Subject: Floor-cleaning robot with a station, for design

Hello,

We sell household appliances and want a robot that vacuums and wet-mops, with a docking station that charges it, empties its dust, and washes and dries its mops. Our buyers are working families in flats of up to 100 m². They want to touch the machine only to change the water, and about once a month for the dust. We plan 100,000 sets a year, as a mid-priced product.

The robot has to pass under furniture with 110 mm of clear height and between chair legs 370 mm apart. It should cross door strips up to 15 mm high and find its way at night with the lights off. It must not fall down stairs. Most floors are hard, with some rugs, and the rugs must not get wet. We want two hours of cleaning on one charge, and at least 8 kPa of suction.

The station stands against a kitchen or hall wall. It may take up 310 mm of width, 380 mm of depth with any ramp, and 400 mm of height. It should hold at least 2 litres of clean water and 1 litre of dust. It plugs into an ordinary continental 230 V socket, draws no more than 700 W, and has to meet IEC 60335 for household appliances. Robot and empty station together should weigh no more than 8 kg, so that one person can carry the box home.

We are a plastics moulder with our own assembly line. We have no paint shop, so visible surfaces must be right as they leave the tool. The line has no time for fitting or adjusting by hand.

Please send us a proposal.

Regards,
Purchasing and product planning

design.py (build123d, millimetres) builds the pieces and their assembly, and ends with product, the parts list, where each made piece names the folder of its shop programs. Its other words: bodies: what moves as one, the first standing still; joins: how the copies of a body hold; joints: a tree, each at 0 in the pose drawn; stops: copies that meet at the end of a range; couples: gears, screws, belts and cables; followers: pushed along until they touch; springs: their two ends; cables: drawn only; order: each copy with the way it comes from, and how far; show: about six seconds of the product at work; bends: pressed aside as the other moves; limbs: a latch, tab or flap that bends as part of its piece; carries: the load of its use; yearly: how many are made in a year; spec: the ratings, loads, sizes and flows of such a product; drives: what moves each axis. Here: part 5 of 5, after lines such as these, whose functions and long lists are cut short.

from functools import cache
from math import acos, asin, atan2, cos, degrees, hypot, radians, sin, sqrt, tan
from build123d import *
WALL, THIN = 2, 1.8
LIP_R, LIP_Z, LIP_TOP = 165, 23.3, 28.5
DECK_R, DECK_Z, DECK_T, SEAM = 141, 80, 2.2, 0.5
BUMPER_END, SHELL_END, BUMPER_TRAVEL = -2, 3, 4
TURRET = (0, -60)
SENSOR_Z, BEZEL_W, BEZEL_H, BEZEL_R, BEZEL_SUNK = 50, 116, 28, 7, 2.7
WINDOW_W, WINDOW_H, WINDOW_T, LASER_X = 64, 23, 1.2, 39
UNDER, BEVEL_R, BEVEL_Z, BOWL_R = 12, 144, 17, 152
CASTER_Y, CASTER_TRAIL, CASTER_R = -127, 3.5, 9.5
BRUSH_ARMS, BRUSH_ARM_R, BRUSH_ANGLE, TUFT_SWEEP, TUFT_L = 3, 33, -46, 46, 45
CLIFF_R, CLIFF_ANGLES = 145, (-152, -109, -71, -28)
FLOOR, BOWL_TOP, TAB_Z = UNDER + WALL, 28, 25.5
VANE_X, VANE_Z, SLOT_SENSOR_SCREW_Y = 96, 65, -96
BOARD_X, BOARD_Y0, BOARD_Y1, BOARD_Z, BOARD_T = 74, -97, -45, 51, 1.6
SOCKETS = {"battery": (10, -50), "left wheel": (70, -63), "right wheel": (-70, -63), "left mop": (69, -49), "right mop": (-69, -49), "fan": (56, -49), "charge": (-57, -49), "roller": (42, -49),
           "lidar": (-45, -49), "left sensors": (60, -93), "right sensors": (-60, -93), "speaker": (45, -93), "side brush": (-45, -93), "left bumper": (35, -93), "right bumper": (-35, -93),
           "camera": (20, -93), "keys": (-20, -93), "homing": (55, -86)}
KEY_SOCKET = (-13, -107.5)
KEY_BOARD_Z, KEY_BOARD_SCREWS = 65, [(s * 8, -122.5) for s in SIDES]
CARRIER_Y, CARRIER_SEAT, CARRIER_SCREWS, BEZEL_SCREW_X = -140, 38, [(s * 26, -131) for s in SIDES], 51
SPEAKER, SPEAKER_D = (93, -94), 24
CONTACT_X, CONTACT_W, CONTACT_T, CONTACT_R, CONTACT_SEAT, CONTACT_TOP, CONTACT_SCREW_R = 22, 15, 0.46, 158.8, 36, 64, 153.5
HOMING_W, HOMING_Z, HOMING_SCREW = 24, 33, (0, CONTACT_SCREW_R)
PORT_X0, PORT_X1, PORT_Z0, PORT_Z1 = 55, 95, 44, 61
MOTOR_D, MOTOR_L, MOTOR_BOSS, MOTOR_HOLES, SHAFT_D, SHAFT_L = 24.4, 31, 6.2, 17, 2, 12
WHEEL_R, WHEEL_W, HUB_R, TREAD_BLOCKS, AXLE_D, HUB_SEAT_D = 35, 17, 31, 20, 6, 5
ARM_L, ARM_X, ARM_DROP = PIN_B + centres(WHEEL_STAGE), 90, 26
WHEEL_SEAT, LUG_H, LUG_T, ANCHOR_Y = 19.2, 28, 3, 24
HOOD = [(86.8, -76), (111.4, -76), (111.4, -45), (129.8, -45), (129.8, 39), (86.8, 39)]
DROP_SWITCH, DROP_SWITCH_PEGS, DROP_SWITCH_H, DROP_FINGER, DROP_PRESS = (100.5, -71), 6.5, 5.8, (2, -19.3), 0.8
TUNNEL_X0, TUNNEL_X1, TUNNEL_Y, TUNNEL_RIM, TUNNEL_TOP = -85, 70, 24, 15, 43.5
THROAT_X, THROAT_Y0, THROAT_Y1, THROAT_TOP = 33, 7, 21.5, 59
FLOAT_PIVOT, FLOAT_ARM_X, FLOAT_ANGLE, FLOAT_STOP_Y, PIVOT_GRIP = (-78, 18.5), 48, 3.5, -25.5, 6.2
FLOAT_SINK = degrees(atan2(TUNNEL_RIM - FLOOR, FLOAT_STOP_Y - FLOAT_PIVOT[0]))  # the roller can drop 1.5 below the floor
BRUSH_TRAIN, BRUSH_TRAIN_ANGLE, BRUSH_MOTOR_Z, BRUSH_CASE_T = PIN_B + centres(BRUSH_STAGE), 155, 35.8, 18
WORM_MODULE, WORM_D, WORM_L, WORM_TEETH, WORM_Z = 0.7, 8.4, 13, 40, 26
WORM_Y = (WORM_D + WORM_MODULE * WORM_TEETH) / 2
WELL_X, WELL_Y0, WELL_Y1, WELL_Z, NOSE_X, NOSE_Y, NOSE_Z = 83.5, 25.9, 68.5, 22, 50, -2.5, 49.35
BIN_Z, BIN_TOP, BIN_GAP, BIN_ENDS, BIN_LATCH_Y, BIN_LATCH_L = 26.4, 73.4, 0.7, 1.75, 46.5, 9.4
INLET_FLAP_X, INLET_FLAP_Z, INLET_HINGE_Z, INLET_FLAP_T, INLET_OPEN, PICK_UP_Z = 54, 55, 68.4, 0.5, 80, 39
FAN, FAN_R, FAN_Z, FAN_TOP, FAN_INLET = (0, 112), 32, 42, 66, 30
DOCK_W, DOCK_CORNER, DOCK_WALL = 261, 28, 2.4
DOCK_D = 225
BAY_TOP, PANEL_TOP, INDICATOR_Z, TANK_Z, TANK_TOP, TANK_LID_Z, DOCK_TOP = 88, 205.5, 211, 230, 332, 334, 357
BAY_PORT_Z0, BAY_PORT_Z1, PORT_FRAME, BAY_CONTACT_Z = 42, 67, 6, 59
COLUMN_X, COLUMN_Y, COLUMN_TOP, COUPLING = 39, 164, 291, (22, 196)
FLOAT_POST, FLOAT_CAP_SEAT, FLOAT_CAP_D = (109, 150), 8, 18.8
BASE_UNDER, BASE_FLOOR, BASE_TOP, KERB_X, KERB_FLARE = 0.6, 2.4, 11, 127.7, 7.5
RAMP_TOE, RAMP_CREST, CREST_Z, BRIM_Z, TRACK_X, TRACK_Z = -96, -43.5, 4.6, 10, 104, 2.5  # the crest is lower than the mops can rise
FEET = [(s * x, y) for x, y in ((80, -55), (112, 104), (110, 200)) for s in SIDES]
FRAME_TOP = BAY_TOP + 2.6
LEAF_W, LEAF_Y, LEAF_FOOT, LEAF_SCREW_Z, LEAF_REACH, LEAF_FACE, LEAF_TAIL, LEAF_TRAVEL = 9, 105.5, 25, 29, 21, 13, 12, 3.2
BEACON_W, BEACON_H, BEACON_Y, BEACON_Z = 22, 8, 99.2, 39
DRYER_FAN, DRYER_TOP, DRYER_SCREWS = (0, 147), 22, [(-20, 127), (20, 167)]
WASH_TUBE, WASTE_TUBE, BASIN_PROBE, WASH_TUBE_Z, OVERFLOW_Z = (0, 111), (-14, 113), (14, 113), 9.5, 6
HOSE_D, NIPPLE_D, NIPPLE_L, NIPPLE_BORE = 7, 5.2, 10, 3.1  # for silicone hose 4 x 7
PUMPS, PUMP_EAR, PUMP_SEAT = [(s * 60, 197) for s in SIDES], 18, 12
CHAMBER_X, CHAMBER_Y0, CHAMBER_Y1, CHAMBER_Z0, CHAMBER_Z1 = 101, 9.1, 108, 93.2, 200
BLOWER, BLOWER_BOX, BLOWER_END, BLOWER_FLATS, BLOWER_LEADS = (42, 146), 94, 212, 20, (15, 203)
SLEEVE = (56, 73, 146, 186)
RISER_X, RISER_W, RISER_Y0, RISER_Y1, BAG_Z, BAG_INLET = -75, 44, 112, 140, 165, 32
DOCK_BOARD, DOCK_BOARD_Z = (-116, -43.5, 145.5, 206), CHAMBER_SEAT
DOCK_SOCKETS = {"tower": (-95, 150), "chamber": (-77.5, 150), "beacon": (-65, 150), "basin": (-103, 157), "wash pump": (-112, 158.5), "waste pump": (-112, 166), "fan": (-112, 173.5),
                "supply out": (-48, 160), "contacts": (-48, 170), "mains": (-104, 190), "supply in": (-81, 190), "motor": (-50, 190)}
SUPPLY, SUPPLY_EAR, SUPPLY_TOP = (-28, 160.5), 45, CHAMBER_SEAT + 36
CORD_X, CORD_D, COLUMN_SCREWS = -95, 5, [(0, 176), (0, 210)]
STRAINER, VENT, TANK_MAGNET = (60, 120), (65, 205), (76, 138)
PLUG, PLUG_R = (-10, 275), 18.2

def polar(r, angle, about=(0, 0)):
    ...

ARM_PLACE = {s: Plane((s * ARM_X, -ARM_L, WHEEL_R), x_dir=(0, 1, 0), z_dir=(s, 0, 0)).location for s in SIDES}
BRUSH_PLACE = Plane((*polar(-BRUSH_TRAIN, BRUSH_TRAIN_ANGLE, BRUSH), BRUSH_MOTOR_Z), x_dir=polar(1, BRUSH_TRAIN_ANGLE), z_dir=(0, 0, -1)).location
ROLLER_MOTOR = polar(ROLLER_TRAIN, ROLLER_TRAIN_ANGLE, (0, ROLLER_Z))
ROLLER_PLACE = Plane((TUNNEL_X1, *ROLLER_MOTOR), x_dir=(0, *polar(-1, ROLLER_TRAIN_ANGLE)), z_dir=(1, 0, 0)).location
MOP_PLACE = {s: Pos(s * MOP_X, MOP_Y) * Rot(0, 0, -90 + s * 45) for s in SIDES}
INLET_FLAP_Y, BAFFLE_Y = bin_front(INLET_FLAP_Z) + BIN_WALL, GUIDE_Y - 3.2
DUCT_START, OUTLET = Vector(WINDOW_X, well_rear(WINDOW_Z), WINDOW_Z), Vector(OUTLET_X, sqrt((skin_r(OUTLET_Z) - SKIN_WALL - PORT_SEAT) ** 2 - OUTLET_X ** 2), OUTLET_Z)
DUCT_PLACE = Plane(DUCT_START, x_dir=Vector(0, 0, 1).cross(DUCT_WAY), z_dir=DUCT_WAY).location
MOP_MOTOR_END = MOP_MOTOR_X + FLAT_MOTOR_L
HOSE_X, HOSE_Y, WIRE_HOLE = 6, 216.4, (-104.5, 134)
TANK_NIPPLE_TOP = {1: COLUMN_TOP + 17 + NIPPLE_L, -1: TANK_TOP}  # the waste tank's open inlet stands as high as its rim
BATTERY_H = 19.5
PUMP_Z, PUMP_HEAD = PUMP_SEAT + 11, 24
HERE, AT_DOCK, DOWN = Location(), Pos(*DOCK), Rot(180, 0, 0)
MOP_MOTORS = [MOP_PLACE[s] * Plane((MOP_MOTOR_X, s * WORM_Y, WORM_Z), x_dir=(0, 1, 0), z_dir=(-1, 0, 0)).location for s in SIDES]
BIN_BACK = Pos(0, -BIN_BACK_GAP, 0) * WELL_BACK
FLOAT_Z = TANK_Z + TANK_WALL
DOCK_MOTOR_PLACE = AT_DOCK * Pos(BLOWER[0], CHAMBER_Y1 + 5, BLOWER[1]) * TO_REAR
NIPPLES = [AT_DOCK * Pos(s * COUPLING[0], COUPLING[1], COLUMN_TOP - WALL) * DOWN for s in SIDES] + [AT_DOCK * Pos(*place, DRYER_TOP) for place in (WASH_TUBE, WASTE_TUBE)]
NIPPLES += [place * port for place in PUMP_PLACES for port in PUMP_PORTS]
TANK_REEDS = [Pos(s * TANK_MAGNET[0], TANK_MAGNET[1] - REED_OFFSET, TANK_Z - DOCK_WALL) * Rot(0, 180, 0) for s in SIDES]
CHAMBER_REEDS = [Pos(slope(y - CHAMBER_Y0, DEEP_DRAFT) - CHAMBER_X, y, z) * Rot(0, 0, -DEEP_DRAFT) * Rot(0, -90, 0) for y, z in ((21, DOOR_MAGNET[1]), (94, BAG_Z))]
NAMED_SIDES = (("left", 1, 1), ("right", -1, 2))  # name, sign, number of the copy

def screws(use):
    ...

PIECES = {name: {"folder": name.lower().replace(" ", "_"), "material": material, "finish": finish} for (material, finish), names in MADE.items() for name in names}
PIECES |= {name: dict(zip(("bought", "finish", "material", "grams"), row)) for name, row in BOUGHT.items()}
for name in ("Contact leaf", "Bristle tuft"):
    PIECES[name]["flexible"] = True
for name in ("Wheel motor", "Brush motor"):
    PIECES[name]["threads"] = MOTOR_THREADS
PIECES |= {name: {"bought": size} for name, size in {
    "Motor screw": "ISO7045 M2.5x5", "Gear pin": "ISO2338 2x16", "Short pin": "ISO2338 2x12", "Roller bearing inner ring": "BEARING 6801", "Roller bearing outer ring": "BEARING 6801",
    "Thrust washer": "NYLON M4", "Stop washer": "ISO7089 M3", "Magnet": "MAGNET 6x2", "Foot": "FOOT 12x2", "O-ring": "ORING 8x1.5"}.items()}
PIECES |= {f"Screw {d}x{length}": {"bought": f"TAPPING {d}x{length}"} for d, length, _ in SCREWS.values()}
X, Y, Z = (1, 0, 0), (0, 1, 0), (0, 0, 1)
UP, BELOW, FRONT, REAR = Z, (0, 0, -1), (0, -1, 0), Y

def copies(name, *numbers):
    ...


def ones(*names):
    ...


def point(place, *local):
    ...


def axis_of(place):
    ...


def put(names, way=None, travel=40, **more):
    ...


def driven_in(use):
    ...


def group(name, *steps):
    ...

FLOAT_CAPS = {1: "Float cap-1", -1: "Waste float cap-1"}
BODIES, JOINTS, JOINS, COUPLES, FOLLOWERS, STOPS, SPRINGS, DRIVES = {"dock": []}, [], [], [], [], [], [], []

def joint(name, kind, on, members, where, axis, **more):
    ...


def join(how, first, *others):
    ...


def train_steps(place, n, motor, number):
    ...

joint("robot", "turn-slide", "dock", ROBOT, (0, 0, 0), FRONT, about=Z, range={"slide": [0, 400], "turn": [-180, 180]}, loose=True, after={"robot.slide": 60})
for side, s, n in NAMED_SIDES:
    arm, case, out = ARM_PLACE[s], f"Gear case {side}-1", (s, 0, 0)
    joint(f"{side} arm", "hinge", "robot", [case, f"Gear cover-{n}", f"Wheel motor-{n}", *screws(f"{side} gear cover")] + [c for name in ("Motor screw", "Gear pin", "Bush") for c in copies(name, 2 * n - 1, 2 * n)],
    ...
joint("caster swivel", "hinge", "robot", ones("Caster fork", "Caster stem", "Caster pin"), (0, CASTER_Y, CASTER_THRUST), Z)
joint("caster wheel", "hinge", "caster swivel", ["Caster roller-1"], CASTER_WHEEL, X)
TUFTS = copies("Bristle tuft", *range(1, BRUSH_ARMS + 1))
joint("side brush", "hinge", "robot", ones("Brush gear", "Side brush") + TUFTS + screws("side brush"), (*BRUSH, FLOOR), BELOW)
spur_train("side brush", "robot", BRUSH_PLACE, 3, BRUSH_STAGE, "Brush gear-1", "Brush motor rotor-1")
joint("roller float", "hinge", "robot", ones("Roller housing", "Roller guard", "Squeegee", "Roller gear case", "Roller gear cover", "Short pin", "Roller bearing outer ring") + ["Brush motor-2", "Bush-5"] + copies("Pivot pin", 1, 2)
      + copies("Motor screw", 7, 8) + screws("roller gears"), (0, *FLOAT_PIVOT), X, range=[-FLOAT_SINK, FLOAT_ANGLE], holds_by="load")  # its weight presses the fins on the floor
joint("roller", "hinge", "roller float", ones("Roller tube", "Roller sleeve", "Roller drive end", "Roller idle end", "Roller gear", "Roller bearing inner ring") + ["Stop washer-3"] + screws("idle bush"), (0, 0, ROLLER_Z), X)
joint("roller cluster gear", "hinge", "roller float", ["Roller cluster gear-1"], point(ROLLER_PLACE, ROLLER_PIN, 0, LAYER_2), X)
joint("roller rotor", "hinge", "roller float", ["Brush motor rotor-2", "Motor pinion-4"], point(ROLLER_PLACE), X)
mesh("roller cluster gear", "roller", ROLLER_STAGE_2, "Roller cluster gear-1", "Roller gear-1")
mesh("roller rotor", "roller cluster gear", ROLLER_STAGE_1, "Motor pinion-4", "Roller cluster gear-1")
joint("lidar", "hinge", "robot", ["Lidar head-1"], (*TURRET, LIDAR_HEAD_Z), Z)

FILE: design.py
joint("fan", "hinge", "robot", ["Suction fan impeller-1"], (*FAN, FAN_TOP), Z)
joint("dock fan", "hinge", "dock", ["Dock motor impeller-1"], point(DOCK_MOTOR_PLACE, 0, 0, 25), Y)
joint("drying fan", "hinge", "dock", ["Drying fan rotor-1"], point(AT_DOCK, *DRYER_FAN, DRYER_TOP + 5), Z)
# A knock from the side also swings the bumper within the play of its tabs
joint("bumper", "slide", "robot", ones("Bumper", "Bumper lip") + screws("lip"), (0, -LIP_R / 2, SENSOR_Z), REAR, range=[0, BUMPER_TRAVEL])
# Four pairs of magnets hold the lid down, and the lid holds the bin; both only lie there in these joints
joint("bin lid", "slide", "robot", ["Bin lid-1"] + copies("Magnet", 7, 8, 9, 10), (0, 40, DECK_Z), Z, range=[0, 130], loose=True)
joint("bin", "slide", "robot", ones("Dust bin", "Bin cover", "Cover gasket", "Filter", "Filter gasket", "Emptying flap", "Inlet flap"), (0, 46, BIN_Z), Z, range=[0, 70], loose=True, after={"bin lid": 130})
STOPS += [{"joint": "roller float", "at": -FLOAT_SINK, "between": ones("Roller housing", "Chassis")}, {"joint": "roller float", "at": FLOAT_ANGLE, "between": ones("Roller housing", "Bin well")}]
STOPS += [{"joint": "bumper", "at": end, "between": ones("Bumper lip", "Chassis")} for end in (0, BUMPER_TRAVEL)]
DRIVES += [{"joint": "side brush", "by": ones("Brush motor", "Brush motor rotor"), "rated": 0.05, "peak": 0.4, "speed": 1320, "brake": False},
           {"joint": "roller", "by": ["Brush motor-2", "Brush motor rotor-2"], "rated": 0.055, "peak": 0.2, "speed": 7200, "brake": False},
           {"joint": "lidar", "by": ones("Lidar base", "Lidar head"), "rated": 0.004, "peak": 0.01, "speed": 2160, "brake": False},
           {"joint": "fan", "by": ones("Suction fan", "Suction fan impeller"), "rated": 0.009, "peak": 0.02, "speed": 250000, "brake": False},
           {"joint": "dock fan", "by": ones("Dock motor", "Dock motor impeller"), "rated": 0.12, "peak": 0.3, "speed": 190000, "brake": False},
           {"joint": "drying fan", "by": ones("Drying fan", "Drying fan rotor"), "rated": 0.001, "peak": 0.002, "speed": 36000, "brake": False}]

join("press", "Caster fork-1", "Caster stem-1", "Caster pin-1")
join("overmould", "Side brush-1", *TUFTS)
join("press", "Roller housing-1", *copies("Pivot pin", 1, 2))
join("press", "Roller tube-1", "Roller drive end-1", "Roller idle end-1")
join("overmould", "Roller tube-1", "Roller sleeve-1")
join("snap", "Roller housing-1", "Roller guard-1")
join("press", "Roller gear case-1", "Roller bearing outer ring-1")
join("press", "Roller gear-1", "Roller bearing inner ring-1")
join("glue", "Roller guard-1", "Squeegee-1")
join("press", "Brush motor rotor-2", "Motor pinion-4")
join("glue", "Turret guard-1", "Turret disc-1")
join("glue", "Sensor bezel-1", "Sensor window-1")
join("glue", "Sensor carrier-1", "Camera-1", *copies("Line laser", 1, 2))
join("glue", "Chassis-1", "Speaker-1", "Battery pad-1")
join("glue", "Top shell-1", *copies("Magnet", 3, 4, 5, 6))
join("glue", "Bin lid-1", *copies("Magnet", 7, 8, 9, 10))
join("glue", "Bin well-1", "Throat seal-1", "Bin gasket-1")
join("weld", "Bin well-1", "Dust duct-1")  # ultrasonic; the ridge that melts is left out
join("glue", "Suction fan-1", "Exhaust duct-1")
join("glue", "Dust duct-1", "Port gasket-1")
join("glue", "Fan duct-1", *ones("Duct rim gasket", "Duct window gasket", "Fan gasket"))
join("glue", "Bin cover-1", "Cover gasket-1", "Inlet flap-1")
join("snap", "Dust bin-1", "Bin cover-1")
join("glue", "Filter-1", "Filter gasket-1")
join("glue", "Dust bin-1", "Emptying flap-1")  # by its top edge only; the dock's suction bends the rest open
ALL_FEET, CLIPS = copies("Foot", *range(1, len(FEET) + 1)), copies("Hose clip", *range(1, len(NIPPLES) + 1))
join("glue", "Dock base-1", "Basin lip-1", *ALL_FEET)
join("rests", "Dock base-1", "Wash tray-1")
join("glue", "Bay liner-1", "Return duct-1", "Beacon-1")
join("glue", "Dryer duct-1", "Basin probe-1")
for k, carrier in enumerate(["Coupling column-1", "Dryer duct-1", "Pump-1", "Pump-2"]):
    join("clamp", carrier, *CLIPS[2 * k:2 * k + 2])
join("weld", "Dust riser-1", "Riser cover-1")  # ultrasonic; the ridge that melts is left out
join("glue", "Dust riser-1", "Port seal-1")
join("press", "Dust riser-1", "Dust bag-1")
join("glue", "Bag chamber-1", "Door gasket-1", *copies("Magnet", 11, 12, 13, 14), *copies("Reed sensor", 3, 4))
join("press", "Bag chamber-1", "Motor filter-1")
join("press", "Motor housing-1", *ones("Motor front mount", "Motor rear mount", "Lead grommet"))
join("press", "Dock motor-1", *ones("Motor front mount", "Motor rear mount"))
join("glue", "Front panel-1", *copies("Magnet", 15, 16, 17, 18, 19))
for n in range(11, 15):
    join("magnet", f"Magnet-{n}", f"Magnet-{n + 4}")
join("glue", "Tower shell-1", *ones("Indicator", "Empty probe", "Full probe"), *copies("Reed sensor", 1, 2))
join("rests", "Clean water tank-1", "Foot valve-1")  # it also hangs on its hose

# Order of assembly: the robot is built aside, and set before its dock
ROBOT_STEPS = [
    put("Chassis-1"),
    group("caster", put("Caster fork-1"), put("Caster roller-1", BELOW), put("Caster pin-1", X)),
    put("Thrust washer-1", BELOW), put("@caster", BELOW), put("Caster stem-1", UP),
    group("roller", put("Roller tube-1"), put("Roller sleeve-1", X, 150), put("Roller drive end-1", X), put("Roller idle end-1", (-1, 0, 0)), put("Bush-5", (-1, 0, 0)),
          put("Stop washer-3", (-1, 0, 0)), driven_in("idle bush")),
    group("roller drive", put("Roller gear case-1"), put(ones("Roller bearing inner ring", "Roller bearing outer ring"), X), *train_steps(ROLLER_PLACE, 4, "Brush motor", 2),
          put("Roller gear-1", X), put("Short pin-1", X), put("Roller cluster gear-1", X), put("Roller gear cover-1", X)),
    group("roller unit", put("Roller housing-1"), put("Pivot pin-1", X), put("Pivot pin-2", (-1, 0, 0)), put("@roller", BELOW, 50), put("@roller drive", X, 50), driven_in("roller gears"),
          put("Roller guard-1", BELOW), put("Squeegee-1", BELOW)),
    put("@roller unit", UP, 70), put(copies("Pivot cap", 1, 2), UP, 60), driven_in("pivot caps"),
]
for side, s, n in NAMED_SIDES:
    out = (s, 0, 0)
    ROBOT_STEPS += [
        group(f"{side} tyre", put(f"Wheel hub-{n}"), put(f"Tyre-{n}", out)),
        group(f"{side} cover", put(f"Gear cover-{n}"), put(f"Bush-{2 * n}", (-s, 0, 0))),
        group(f"{side} axle", put(f"Axle-{n}"), put(f"Axle gear-{n}", out)),
        group(f"{side} arm", put(f"Gear case {side}-1"), put(f"Bush-{2 * n - 1}", out), *train_steps(ARM_PLACE[s], n, "Wheel motor", n), put(copies("Gear pin", 2 * n - 1, 2 * n), out),
              put(f"First gear-{n}", out), put(f"Second gear-{n}", out), put(f"@{side} axle", out), put(f"@{side} cover", out), driven_in(f"{side} gear cover"), put(f"@{side} tyre", out)),
        put([f"Drop switch-{n}", f"Drop switch plunger-{n}"], UP, 60), put(f"@{side} arm", UP, 80),
        put(f"Wheel spring-{n}", UP), put(f"Wheel housing {side}-1", UP, 70),  # the spring's rear eye is then hooked over its bar through the roof
        group(f"{side} worm", put([f"Mop motor-{n}", f"Mop motor rotor-{n}"]), put(f"Worm-{n}", axis_of(MOP_MOTORS[n - 1]))),
        group(f"{side} spindle", put(f"Mop spindle-{n}"), put(f"Magnet-{n}", BELOW), put(f"Mop spring-{n}", UP)),
        group(f"{side} mop drive", put(f"Mop case {side}-1"), put(f"Short pin-{n + 1}", UP), put(f"Mop wheel-{n}", UP), put(f"@{side} worm", UP), put(f"Mop lid {side}-1", UP), put(f"@{side} spindle", BELOW),
              put(f"Stop washer-{n}", UP), driven_in(f"{side} spindle")),
        put(f"@{side} mop drive", UP, 70),
    ]
ROBOT_STEPS += [
    driven_in("wheel housing"), driven_in("mop drive"),
    group("brush drive", put("Brush motor plate-1"), *train_steps(BRUSH_PLACE, 3, "Brush motor", 1), put(copies("Gear pin", 5, 6), BELOW), put("First gear-3", BELOW), put("Second gear-3", BELOW),
          put("Brush gear-1", BELOW), put("Brush case-1", BELOW)),
    put("@brush drive", UP, 70), driven_in("brush drive"),
    put(copies("Cliff sensor", 1, 2, 3, 4), UP, 70), put("Rear cliff sensor-1", UP, 70), driven_in("cliff sensors"), put("Speaker-1", UP, 70), put(copies("Charging plate", 1, 2), UP), driven_in("plates"),
    put("Homing sensor-1", UP), driven_in("homing sensor"),
    group("bezel", put("Sensor bezel-1"), put("Sensor window-1", FRONT)),
    group("obstacle sensor", put("Sensor carrier-1"), put("Camera-1", REAR), put(copies("Line laser", 1, 2), REAR), put("@bezel", FRONT), driven_in("bezel")),
    put("@obstacle sensor", UP, 50), driven_in("carrier"),
    group("fan duct", put("Fan duct-1"), put("Duct rim gasket-1", BELOW), put("Duct window gasket-1", FRONT), put("Fan gasket-1", UP)), put("@fan duct", UP, 70),
    group("well", put("Bin well-1"), put("Dust duct-1", REAR), put("Port gasket-1", REAR), put("Throat seal-1", UP), put("Bin gasket-1", UP, 60)), put("@well", UP, 70), driven_in("bin well"),
    group("fan", put(ones("Suction fan", "Suction fan impeller")), put("Exhaust duct-1", X)), put("@fan", UP, 50), driven_in("fan"),
    put("Main board-1", UP), driven_in("main board"),
    group("turret", put("Turret guard-1"), put("Turret disc-1", UP)),
    group("top", put("Top shell-1"), put(copies("Magnet", 3, 4, 5, 6), UP), put("Button strip-1", UP), put("Front deck-1", UP), driven_in("deck"), put("@turret", UP),
          put(ones("Lidar base", "Lidar head"), BELOW, 70), driven_in("lidar"), put("Button board-1", BELOW, 60), driven_in("button board"), put(copies("Bumper sensor", 1, 2), BELOW, 60), driven_in("bumper sensors")),
    put("@top", UP, 70), driven_in("top shell"),
    put("Battery pad-1", BELOW), put("Battery-1", BELOW), put("Bottom cover-1", BELOW), driven_in("bottom cover"),
    put(copies("Bumper spring", 1, 2), FRONT), put("Bumper-1", FRONT, 170), put("Bumper lip-1", BELOW), driven_in("lip"),
    group("bin cover", put("Bin cover-1"), put("Cover gasket-1", BELOW), put("Inlet flap-1", BELOW)),
    group("filter", put("Filter-1"), put("Filter gasket-1", REAR)),
    group("bin", put("Dust bin-1"), put("Emptying flap-1", REAR), put("@filter", axis_of(BIN_BACK), 50), put("@bin cover", UP)), put("@bin", UP, 70),
    group("lid", put("Bin lid-1"), put(copies("Magnet", 7, 8, 9, 10), BELOW)), put("@lid", UP),
    group("side brush", put("Side brush-1"), *[put(tuft, (*polar(1, BRUSH_ANGLE + 360 * k / BRUSH_ARMS - TUFT_SWEEP), 0), 20) for k, tuft in enumerate(TUFTS)]),
    put("@side brush", BELOW), driven_in("side brush"),
]
for side, s, n in NAMED_SIDES:
    ROBOT_STEPS += [group(f"{side} mop", put(f"Mop disc-{n}"), driven_in(f"{side} keeper"), put(f"Mop pad-{n}", BELOW)), put(f"@{side} mop", BELOW)]
ORDER = [
    put("Dock base-1"), put(ALL_FEET, BELOW),
    group("dryer", put("Dryer duct-1"), put("Basin probe-1", UP), put(CLIPS[2:4], UP)), put("@dryer", UP), put(ones("Drying fan", "Drying fan rotor"), UP), driven_in("drying fan"),
    *[step for _, s, n in NAMED_SIDES for step in (group(f"pump {n}", put(f"Pump-{n}"), put(CLIPS[2 + 2 * n:4 + 2 * n], (-s, 0, 0), 15)), put(f"@pump {n}", UP))], driven_in("pumps"),
    group("liner", put("Bay liner-1"), put("Beacon-1", REAR), put(copies("Contact leaf", 1, 2), REAR), driven_in("leaves")), put("@liner", UP, 100), driven_in("liner"), put("Return duct-1", FRONT, 170),
    put("Dock frame-1", UP), driven_in("frame"),
    group("housing", put("Motor housing-1"), put("Lead grommet-1", BELOW)),
    group("chamber", put("Bag chamber-1"), put(copies("Magnet", 11, 12, 13, 14), FRONT), put("Door gasket-1", FRONT), put("Motor front mount-1", REAR),
          put(ones("Dock motor", "Dock motor impeller"), REAR), put("Motor rear mount-1", REAR), put("@housing", REAR, 110), driven_in("motor housing"), put("Motor filter-1", FRONT, 110)),
    put("@chamber", UP, 120), driven_in("chamber"), put(copies("Reed sensor", 3, 4), (-1, 0, 0)),
    group("riser", put("Dust riser-1"), put("Riser cover-1", REAR), put("Port seal-1", FRONT)), put("@riser", REAR, 170), driven_in("riser"),
    put("Dock board-1", UP, 120), driven_in("dock board"), put("Power supply-1", UP, 120), driven_in("supply"), put("Cord grip-1", UP, 40), put("Mains plug-1", REAR),
    # The tower stands beside the frame while its long leads are plugged in and the hood goes on
    group("tower", put("Tower shell-1"), put("Indicator-1", REAR, 15), put(ones("Empty probe", "Full probe") + copies("Reed sensor", 1, 2), BELOW, 100)),
    put("Mains cover-1", UP, 120), driven_in("mains cover"), put("@tower", UP, 220), driven_in("tower"),
    group("column", put("Coupling column-1"), put(copies("O-ring", 1, 2), UP), put(CLIPS[:2], BELOW, 70)), put("@column", UP), driven_in("column"),
    put("Wash tray-1", path=[(0, 0, CREST_Z - BASE_FLOOR + 0.1), (0, -170, 0)]), put("Basin lip-1", UP, 20), put("Dust bag-1", FRONT, 110),
    group("panel", put("Front panel-1"), put(copies("Magnet", 15, 16, 17, 18, 19), REAR)), put("@panel", FRONT),
]
for water, s, n in (("Clean", 1, 1), ("Waste", -1, 2)):
    ORDER += [group(f"{water} lid", put(f"{water} tank lid-1"), put([f"Tank gasket-{n}", f"Magnet-{23 + n}"], BELOW)),
              group(f"{water} tank", put(f"{water} water tank-1"), put(f"Magnet-{19 + n}", BELOW), put(f"Float-{n}", UP, 110), put(FLOAT_CAPS[s], UP, 50), *[put("Foot valve-1", UP, 110)] * (s > 0),
                    put(f"Tank handle-{n}", UP), put(f"Magnet-{21 + n}", UP), put(f"@{water} lid", UP), put(f"Hinge pin-{2 * n - 1}", (-s, 0, 0), 20), put(f"Hinge pin-{2 * n}", (s, 0, 0), 20)),
              put(f"@{water} tank", UP, 100)]
ORDER += [group("robot", *ROBOT_STEPS), put("@robot", FRONT, 60)]

# Rails
#   230 V mains, 3.1 A: plug, fuse on the dock board, then the power supply, and through a 16 A relay the dock motor, with a varistor across it.
#   20 V, 2.5 A: power supply; feeds pumps, drying fan and, through a switch that closes once a weak test current finds the robot, the contacts (1.3 A).
#   14.4 V, 7 A: battery, through a 10 A fuse and a switch that the middle key closes and the controller holds; a charger IC fills it from the plates at 1.2 A to 16.8 V, flat or not.
#   5 V, 2 A: step-down converter on the main board, from the battery or the plates; feeds lidar and speaker amplifier.
#   3.3 V, 0.6 A: regulators on the main board and the dock board; feed controllers, radio, gyroscope, camera and sensors.
# Drivers and inputs, each by the lead of the socket named in SOCKETS or DOCK_SOCKETS
#   Wheel motors (1.5 A stalled) and mop motors (1.8 A): an H-bridge each, with a current limit; a jam shows on the wheels' Hall encoders and the mops' shunts.
#   Roller and side brush motors (3 A): a low-side MOSFET each, with a diode, a shunt that shows a jam, and a resettable fuse.
#   Suction fan (3.8 A, on two pins and two cores a pole): its own driver, set by PWM, with a speed signal.
#   Lidar and camera: a serial port each; the line lasers hang on the camera, and the rear cliff sensors on the homing sensor. Speaker: class D amplifier.
#   Cliff sensors, bumper sensors and drop switches: inputs, each with a ground pin of its own. Keys: inputs; the middle one stops all drives, and switches on and off.
#   Homing sensor and beacon: two coded infrared beams steer the robot in, and carry its orders to empty, wash and dry.
#   Dock: pumps, drying fan and relay coil on a MOSFET each; indicator on an output. The pumps run only with both tanks in, the waste tank not full and the basin's probe dry;
#   the motor only with panel and bag in, and while it runs, pumps and drying fan wait.
LEAD_Z, CHANNEL_X = 68, (WELL_X + HOOD[0][0]) / 2 + 0.3  # leads run under the deck, and pass between bin well and wheel housing
RED, BLACK_CORE, CORD, HOSE = "#c0281e rubber", "black rubber", "white rubber", "#dcdcdc rubber"
CLIFF_PINS, DROP_PINS = ((5, 3), (-1, -3)), (-5, -7)  # along the sensor sockets, JST PH
CABLES = []


def lead(d, start, leaves, via, end, arrives, cores=(RED, BLACK_CORE), on="robot", body="robot", frame=HERE, pitch=None, pins=None):
    """A lead or hose from a point on one body, along the way it leaves, through points on another to its end. Signal cores lie with the two of the supply"""
    for k, finish in enumerate(cores):
        place = Pos(Vector(pitch or (0.8 * d, 0.8 * d)) * (k - (len(cores) - 1) / 2)) * frame
        last = point(Pos(pins[k], 0) * frame if pins else place, *end)
        CABLES.append({"d": d, "finish": finish, "through": [[on, point(place, *start), leaves], *([body, point(place, *p)] for p in via), [body, last, arrives]]})


def to_socket(name, d, start, leaves, *via, **more):
    lead(d, start, leaves, via, (*SOCKETS[name], BOARD_Z + BOARD_T), BELOW, **more)


def in_dock(d, start, leaves, via, end, arrives, **more):
    lead(d, start, leaves, via, end, arrives, on="dock", body="dock", frame=AT_DOCK, **more)


def to_dock_socket(name, d, start, leaves, *via, pin=(0, 0), **more):
    x, y = DOCK_SOCKETS[name]
    in_dock(d, start, leaves, via, (x + pin[0], y + pin[1], DOCK_BOARD_Z + BOARD_T), BELOW, **more)


def channel(s, z):
    return [(s * 77, 81, z), (s * CHANNEL_X, 58, z), (s * CHANNEL_X, 32, z), (s * 78, 8, z), (s * 60, -26, z)]


def into_cover(k, name):
    """The way of the k-th lead through the notch of the mains cover, and over to its socket."""
    (x, y), across, z = DOCK_SOCKETS[name], WIRE_HOLE[0] + 2.4 * (k % 3 - 1), DOCK_BOARD_Z + 11 + 2.2 * (k // 3)
    return [(across, 140, z - 1.5), (across, 146, z), ((across + 3 * x) / 4, (146 + 3 * y) / 4, z + 2)]


def wire_hole(k, name):
    """The way of the k-th lead up through the dock's frame."""
    x, y = polar(3.6, 52 * k, WIRE_HOLE)
    return [(x, y - 2, 62), (x, y - 1, 94), *into_cover(k, name)]


def from_tower(k, start, leaves, *via):
    """The k-th lead of the tower. It hangs in a fold beside the bag chamber, 250 longer than its way."""
    x = -109 - 2.4 * k
    fold = [(x, 96, 207), (x, 66, 192), (x, 58, 130), (x, 68, 110), (x, 78, 130), (x, 78, 175), (x, 88, 190), (x + k, 100, 175), (-106, 108, 130), (-104.5, 124, 105)]
    to_dock_socket("tower", 1, start, leaves, *via, *fold, *into_cover(7 + k, "tower"), pin=(4 * k - 8, 0))


# Battery, lidar, keys and bumper sensors have slack enough to be plugged in with the pack, or the top shell, held clear
lead(2, (-12, -48, UNDER + BATTERY_H), UP, [(-13, -55, 40), (-24, -68, 41), (-26, -85, 41), (-8, -92, 42), (8, -82, 45), (10, -68, BOARD_Z - 4.5)], (SOCKETS["battery"][0], -57, BOARD_Z - 4.5), REAR, pitch=(2.8, 0))
to_socket("fan", 1.3, (FAN[0] + 15, FAN[1], LEAD_Z), X, (46, 104, LEAD_Z), *channel(1, LEAD_Z - 0.5), cores=[RED, BLACK_CORE] * 2, pitch=(0, 0, 1.35), pins=(-6.25, -3.75, 3.75, 6.25))
lead(0.9, (14, CLIFF_R, 27), UP, [(3, CLIFF_R, 31.5)], (-8, CONTACT_SCREW_R - 2.5, HOMING_Z - 1), REAR)  # from the rear cliff sensors to the homing sensor
to_socket("homing", 1, (8, CONTACT_SCREW_R - 2.5, HOMING_Z), FRONT, (9, 147, 42), (11, 147, 60), (24, 140, 70.5), (52, 108, 71), *channel(1, 71.3), (50, -60, 69))
to_socket("charge", 1.4, (21, 148.5, 37.3), (-1, 0, 0.2), (0, 147, 40), (-34, 143.5, 51), (-40, 124, 65), (-54, 101, LEAD_Z + 1), *channel(-1, LEAD_Z + 1), pins=[-1.25], cores=[RED])
to_socket("charge", 1.4, (-21, 148.5, 37.3), (-1, -0.3, 0.5), (-35, 143.5, 48), (-41, 124, 62), (-54, 101, LEAD_Z - 1), *channel(-1, LEAD_Z - 1), pins=[1.25], cores=[BLACK_CORE])
to_socket("roller", 1.3, (TUNNEL_X1 - MOTOR_L, ROLLER_MOTOR[0] + 6, ROLLER_MOTOR[1] + 4), (-1, 0, 0), (30, -22, 59), (36, -31, 67), on="roller float")
to_socket("side brush", 1.2, (-55, -106, BRUSH_MOTOR_Z + MOTOR_L + 0.6), (1, 1, 0))
to_socket("lidar", 1.2, (-29.7, TURRET[1], 66), (-1, 0, 0), (-44, -68, 64), (-62, -78, 67), (-76, -68, 69.5), (-68, -56, 69.5), (-52, -54, 66))
to_socket("speaker", 1, (SPEAKER[0], SPEAKER[1] + 6, FLOOR + 6), UP, (84, -97, 45), (62, -102, 61))
to_socket("camera", 1.2, (5, CARRIER_Y + 5, SENSOR_Z), REAR, (11, -119, 56), (18, -103, 62))
to_socket("keys", 0.9, (KEY_SOCKET[0], KEY_SOCKET[1] + 1, KEY_BOARD_Z + BOARD_T + 1.2), REAR, (-11, -100.5, 63), (-8, -104, 50), (-12, -116, 42), (-24, -114, 44), (-26, -103, 55), (-22, -97, 62))
# The cord has two cores and is 1.5 m long
CORD_Z = BASE_TOP + 5
to_dock_socket("mains", CORD_D, (*PLUG, PLUG_R), (-1, 0, 0), (-62, 273, 5), (-88, 260, 9), (CORD_X, DOCK_D + 14, CORD_Z), (CORD_X, DOCK_D + 4, CORD_Z), (CORD_X, DOCK_D - 6, CORD_Z), (CORD_X, 205, CORD_Z + 15),
               (-87, 211, BAY_TOP - 10), (-85, 212, 115), (-94, 201, 131), cores=[CORD])
to_dock_socket("supply in", 2, (SUPPLY[0], 192, SUPPLY_TOP), UP, (-52, 190, 146))
to_dock_socket("supply out", 1.6, (SUPPLY[0], 160, SUPPLY_TOP), UP, (-38, 160, 146), (-48, 160, 134))
to_dock_socket("wash pump", 1.2, (90, 192, 28), X, (99, 184, 31), (86, 176, 35), (0, 177, 36), (-88, 170, 40), *wire_hole(0, "wash pump"))
to_dock_socket("waste pump", 1.2, (-90, 190, 28), (-1, 0, 0), (-102, 172, 35), *wire_hole(1, "waste pump"))
to_dock_socket("fan", 1.1, (-25, 160, DRYER_TOP + 6), (-1, 0, 0), (-96, 152, 33), *wire_hole(2, "fan"))
to_dock_socket("contacts", 1.6, (CONTACT_X, LEAF_Y + CONTACT_T, LEAF_FOOT + 0.8), REAR, (21, 114, 26), (12, 119.8, 26), (-12, 120, 26), (-60, 121, 28), (-100, 125, 33), *wire_hole(3, "contacts"), pin=(0, -1.25), cores=[RED])
to_dock_socket("contacts", 1.6, (-CONTACT_X, LEAF_Y + CONTACT_T, LEAF_FOOT + 0.8), REAR, (-34, 116, 26), (-60, 118, 28), (-100, 122, 33), *wire_hole(4, "contacts"), pin=(0, 1.25), cores=[BLACK_CORE])
to_dock_socket("beacon", 1, (-8, BEACON_Y + 5, BEACON_Z), REAR, (-16, 107, 39), (-36, 111, 35), (-62, 114, 30), (-100, 119, 32), *wire_hole(5, "beacon"))
to_dock_socket("basin", 1, (*BASIN_PROBE, DRYER_TOP + 3), UP, (10, 119, 35), (-20, 121, 35), (-60, 124, 30), (-100, 128, 33), *wire_hole(6, "basin"))
from_tower(0, (0, 5.5, INDICATOR_Z), REAR, (-10, 30, 212), (-50, 100, 212), (-90, 114, 212))
from_tower(1, (*FLOAT_POST, TANK_Z - DOCK_WALL - 3), BELOW, (92, 146, 210), (0, 128, 210), (-90, 118, 210))
from_tower(2, point(TANK_REEDS[0], 0, 8, 2), REAR, (70, 152, 214), (0, 134, 212), (-90, 122, 211))
from_tower(3, point(TANK_REEDS[1], 0, 8, 2), REAR, (-82, 152, 215), (-98, 136, 210))
from_tower(4, (-FLOAT_POST[0], FLOAT_POST[1], TANK_Z - DOCK_WALL - 3), BELOW, (-106, 136, 210), (-105, 114, 208))
for k, place in enumerate(CHAMBER_REEDS):
    to_dock_socket("chamber", 1, point(place, 0, 8, 2), REAR, (-104, 112, 140 + 10 * k), (-104.5, 122, 115), (-104.5, 131, 106), *into_cover(10 + k, "chamber"), pin=(4 * k - 2, 0))
in_dock(HOSE_D, (*COUPLING, TANK_NIPPLE_TOP[1]), UP, [(36, 172, 342), (53, 141, 308)], (*STRAINER, FLOAT_Z + 12 + NIPPLE_L), BELOW, cores=[HOSE])
for side, s, n in NAMED_SIDES:
    sensors, tip, twin = f"{side} sensors", s * (PUMPS[0][0] - PUMP_HEAD - NIPPLE_L), (BLOWER_LEADS[0] + s * 1.1, BLOWER_LEADS[1])
    to_socket(f"{side} wheel", 1.3, (s * (ARM_X - MOTOR_L - 1), -ARM_L - 7.4, WHEEL_R + 7.4), (0, -1, 0.6), (s * 66, -73, 47), (s * 79, -71, 52), (s * 79, -65, 63), on=f"{side} arm")
    to_socket(f"{side} mop", 1.2, point(MOP_PLACE[s], MOP_MOTOR_END, s * WORM_Y, WORM_Z + 3), (s, -1, 0), (s * 112, 59, 39), (s * 101, 54, 57), (s * 88, 48, 63), (s * CHANNEL_X, 34, 63),
              (s * 81, 12, 65), (s * 68, -26, LEAD_Z))
    to_socket(sensors, 0.9, (*polar(CLIFF_R, -90 + s * 62), 27), UP, (s * 113, -82, 46), (s * 85, -92, 58), (s * 71, -93, 62), pins=CLIFF_PINS[0])
    to_socket(sensors, 0.9, (*polar(CLIFF_R, -90 + s * 19), 27), (0, 0.5, 1), (s * 45, -128, 39), (s * 40, -116, 47), (s * 42, -103, 58), (s * 50, -97, 63), pins=CLIFF_PINS[1])
    to_socket(sensors, 0.9, (s * DROP_SWITCH[0], DROP_SWITCH[1] - 2.6, FLOOR + 2.1), FRONT, (s * 96, -78.2, FLOOR + 2.1), (s * 87, -78.6, FLOOR + 2.4), (s * 82, -79, 26), (s * 81, -81, 48),
              (s * 74, -88, 63), pins=DROP_PINS, pitch=(2, 0, 1.4))
    to_socket(f"{side} bumper", 0.9, (s * (VANE_X - 5.5), SLOT_SENSOR_SCREW_Y - 7, VANE_Z), (-s, 0, 0), (s * 82, -94, 67), (s * 78, -80, 69), (s * 60, -73, 69), (s * 44, -84, 67))
    lead(0.9, (s * LASER_X, CARRIER_Y + 8, SENSOR_Z), REAR, [(s * 32, -125.5, 49), (s * 13, -126, 47)], (s * 6, CARRIER_Y + 5, 46), FRONT)
    # The motor's leads hang in a drip loop under the frame
    to_dock_socket("motor", 2, (BLOWER[0] - 22, CHAMBER_Y1 + 86.5, BLOWER[1] + s * 1.2), REAR, (twin[0], 204, 134), (*twin, 110), (*twin, 100), (*twin, 92), (2, 203, 74 - s), (-40, 206, 72 - s),
                   (-58 + s * 1.2, 211, 90), (-58 + s * 1.2, 211, 112), (-54, 201 + s * 2, 124), pin=(0, s * 4), cores=[RED if s < 0 else BLACK_CORE])
    # Hoses, drawn to the tips of their nipples
    # They run from each tank's coupling to its pump, with slack under the deck, and from the pump to the sump
    slack = [(s * COUPLING[0], COUPLING[1], TANK_Z + 3), (s * 24, 184, 210), (s * 47, 166, 202), (s * 71, 188, 201), (s * 48, 213, 201), (s * 16, HOSE_Y, 190)]
    in_dock(HOSE_D, (s * COUPLING[0], COUPLING[1], COLUMN_TOP - WALL - NIPPLE_L), BELOW, [*slack, (s * HOSE_X, HOSE_Y, 160), (s * HOSE_X, HOSE_Y, BAY_TOP), (s * 3.8, 208, 46)],
            (tip, PUMPS[0][1] + 6, PUMP_Z), (s, 0, 0), cores=[HOSE])
    tube_x, tube_y = (WASH_TUBE, WASTE_TUBE)[n - 1]
    in_dock(HOSE_D, (tip, PUMPS[0][1] - 6, PUMP_Z), (-s, 0, 0), [(s * 3.8, 188, 45), (s * 4, 160, 68), (tube_x * 0.8 + s, 126, 62)], (tube_x, tube_y, DRYER_TOP + NIPPLE_L), BELOW, cores=[HOSE])

PORT = ((PORT_X0 + PORT_X1) / 2, (BAY_PORT_Z0 + BAY_PORT_Z1) / 2)
FLOWS = [
    # From the roller into the bin; from the bin's flap out of the robot; from the bay into the bag; from the dock's motor back to the bay; from the clean tank into the column
    {"of": "air", "bar": 0.1, "in": (0, (THROAT_Y0 + THROAT_Y1) / 2, TUNNEL_TOP + 3), "out": (0, WELL_Y0 + 15, BIN_TOP - 25), "open": {"inlet flap": INLET_OPEN}, "bore": 9},
    {"of": "air", "bar": 0.2, "in": point(DUCT_PLACE, 0, 0, 8), "out": tuple(OUTLET), "bore": 10},
    {"of": "air", "bar": 0.2, "in": point(AT_DOCK, -PORT[0], 90, PORT[1]), "out": point(AT_DOCK, RISER_X, CHAMBER_Y1 - 12, BAG_Z), "bore": 20},
    {"of": "air", "bar": 0.05, "in": point(AT_DOCK, sum(SLEEVE[:2]) / 2, sum(SLEEVE[2:]) / 2, FRAME_TOP), "out": point(AT_DOCK, PORT[0], 90, PORT[1]), "bore": 11},
    {"of": "water", "bar": 0.3, "in": point(AT_DOCK, *COUPLING, COLUMN_TOP + 23), "out": point(AT_DOCK, *COUPLING, COLUMN_TOP - 9), "bore": 3},
]

WHEEL_TURN = 180 / (3.1416 * WHEEL_R)  # degrees a millimetre
TRACK = ARM_X + WHEEL_SEAT + WHEEL_W / 2

def working(seconds, ahead, turned_by):
    """The robot after so many seconds of cleaning, millimetres ahead and degrees to its left."""
    swing = radians(turned_by) * TRACK
    return {"robot.slide": ahead, "robot.turn": turned_by, "left wheel": (ahead - swing) * WHEEL_TURN, "right wheel": -(ahead + swing) * WHEEL_TURN, "caster wheel": ahead * WHEEL_TURN * WHEEL_R / CASTER_R,
            "side brush": -360 * seconds, "roller": 480 * seconds, "left mop": -240 * seconds, "right mop": 240 * seconds, "lidar": 480 * seconds, "fan": 720 * seconds}


product = {
    "name": "Robot vacuum and mop with washing dock",
    "yearly": 100000,
    "pieces": PIECES,
    "bodies": BODIES,
    "joins": JOINS,
    "joints": JOINTS,
    "stops": STOPS,
    "couples": COUPLES,
    "followers": FOLLOWERS,
    "springs": SPRINGS,
    "limbs": [{"name": "inlet flap", "of": "Inlet flap-1", "box": [[-INLET_FLAP_X - 1, INLET_FLAP_Z - 1, -1], [INLET_FLAP_X + 1, INLET_HINGE_Z, 2]], "at": (0, INLET_FLAP_Y + INLET_FLAP_T, INLET_HINGE_Z), "axis": X,
               "range": [0, INLET_OPEN]}],
    "bends": [[tuft, "Dock base-1"] for tuft in TUFTS],
    "drives": DRIVES,
    "carries": [{"on": ["Clean water tank-1"], "newtons": 23}, {"on": ["Waste water tank-1"], "newtons": 23}],  # their water
    "cables": CABLES,
    "order": ORDER,
    "show": [
        {"move": working(1.5, 220, 0), "seconds": 1.5, "steady": True},
        {"move": {**working(3, 220, 70), "caster swivel": 90}, "seconds": 1.5, "steady": True},
        {"move": {**working(4.5, 220, 0), "caster swivel": 0}, "seconds": 1.5, "steady": True},
        {"move": {"bumper": BUMPER_TRAVEL, "bin lid": 130, "clean lid": 100, "dock fan": 720, "drying fan": 720}, "seconds": 1},
        {"move": {"bumper": 0, "bin": 60}, "seconds": 1},
    ],
    "spec": {"grams": 7000, "volts": 230, "watts": 700, "run_hours": 2, "flows": FLOWS},
}
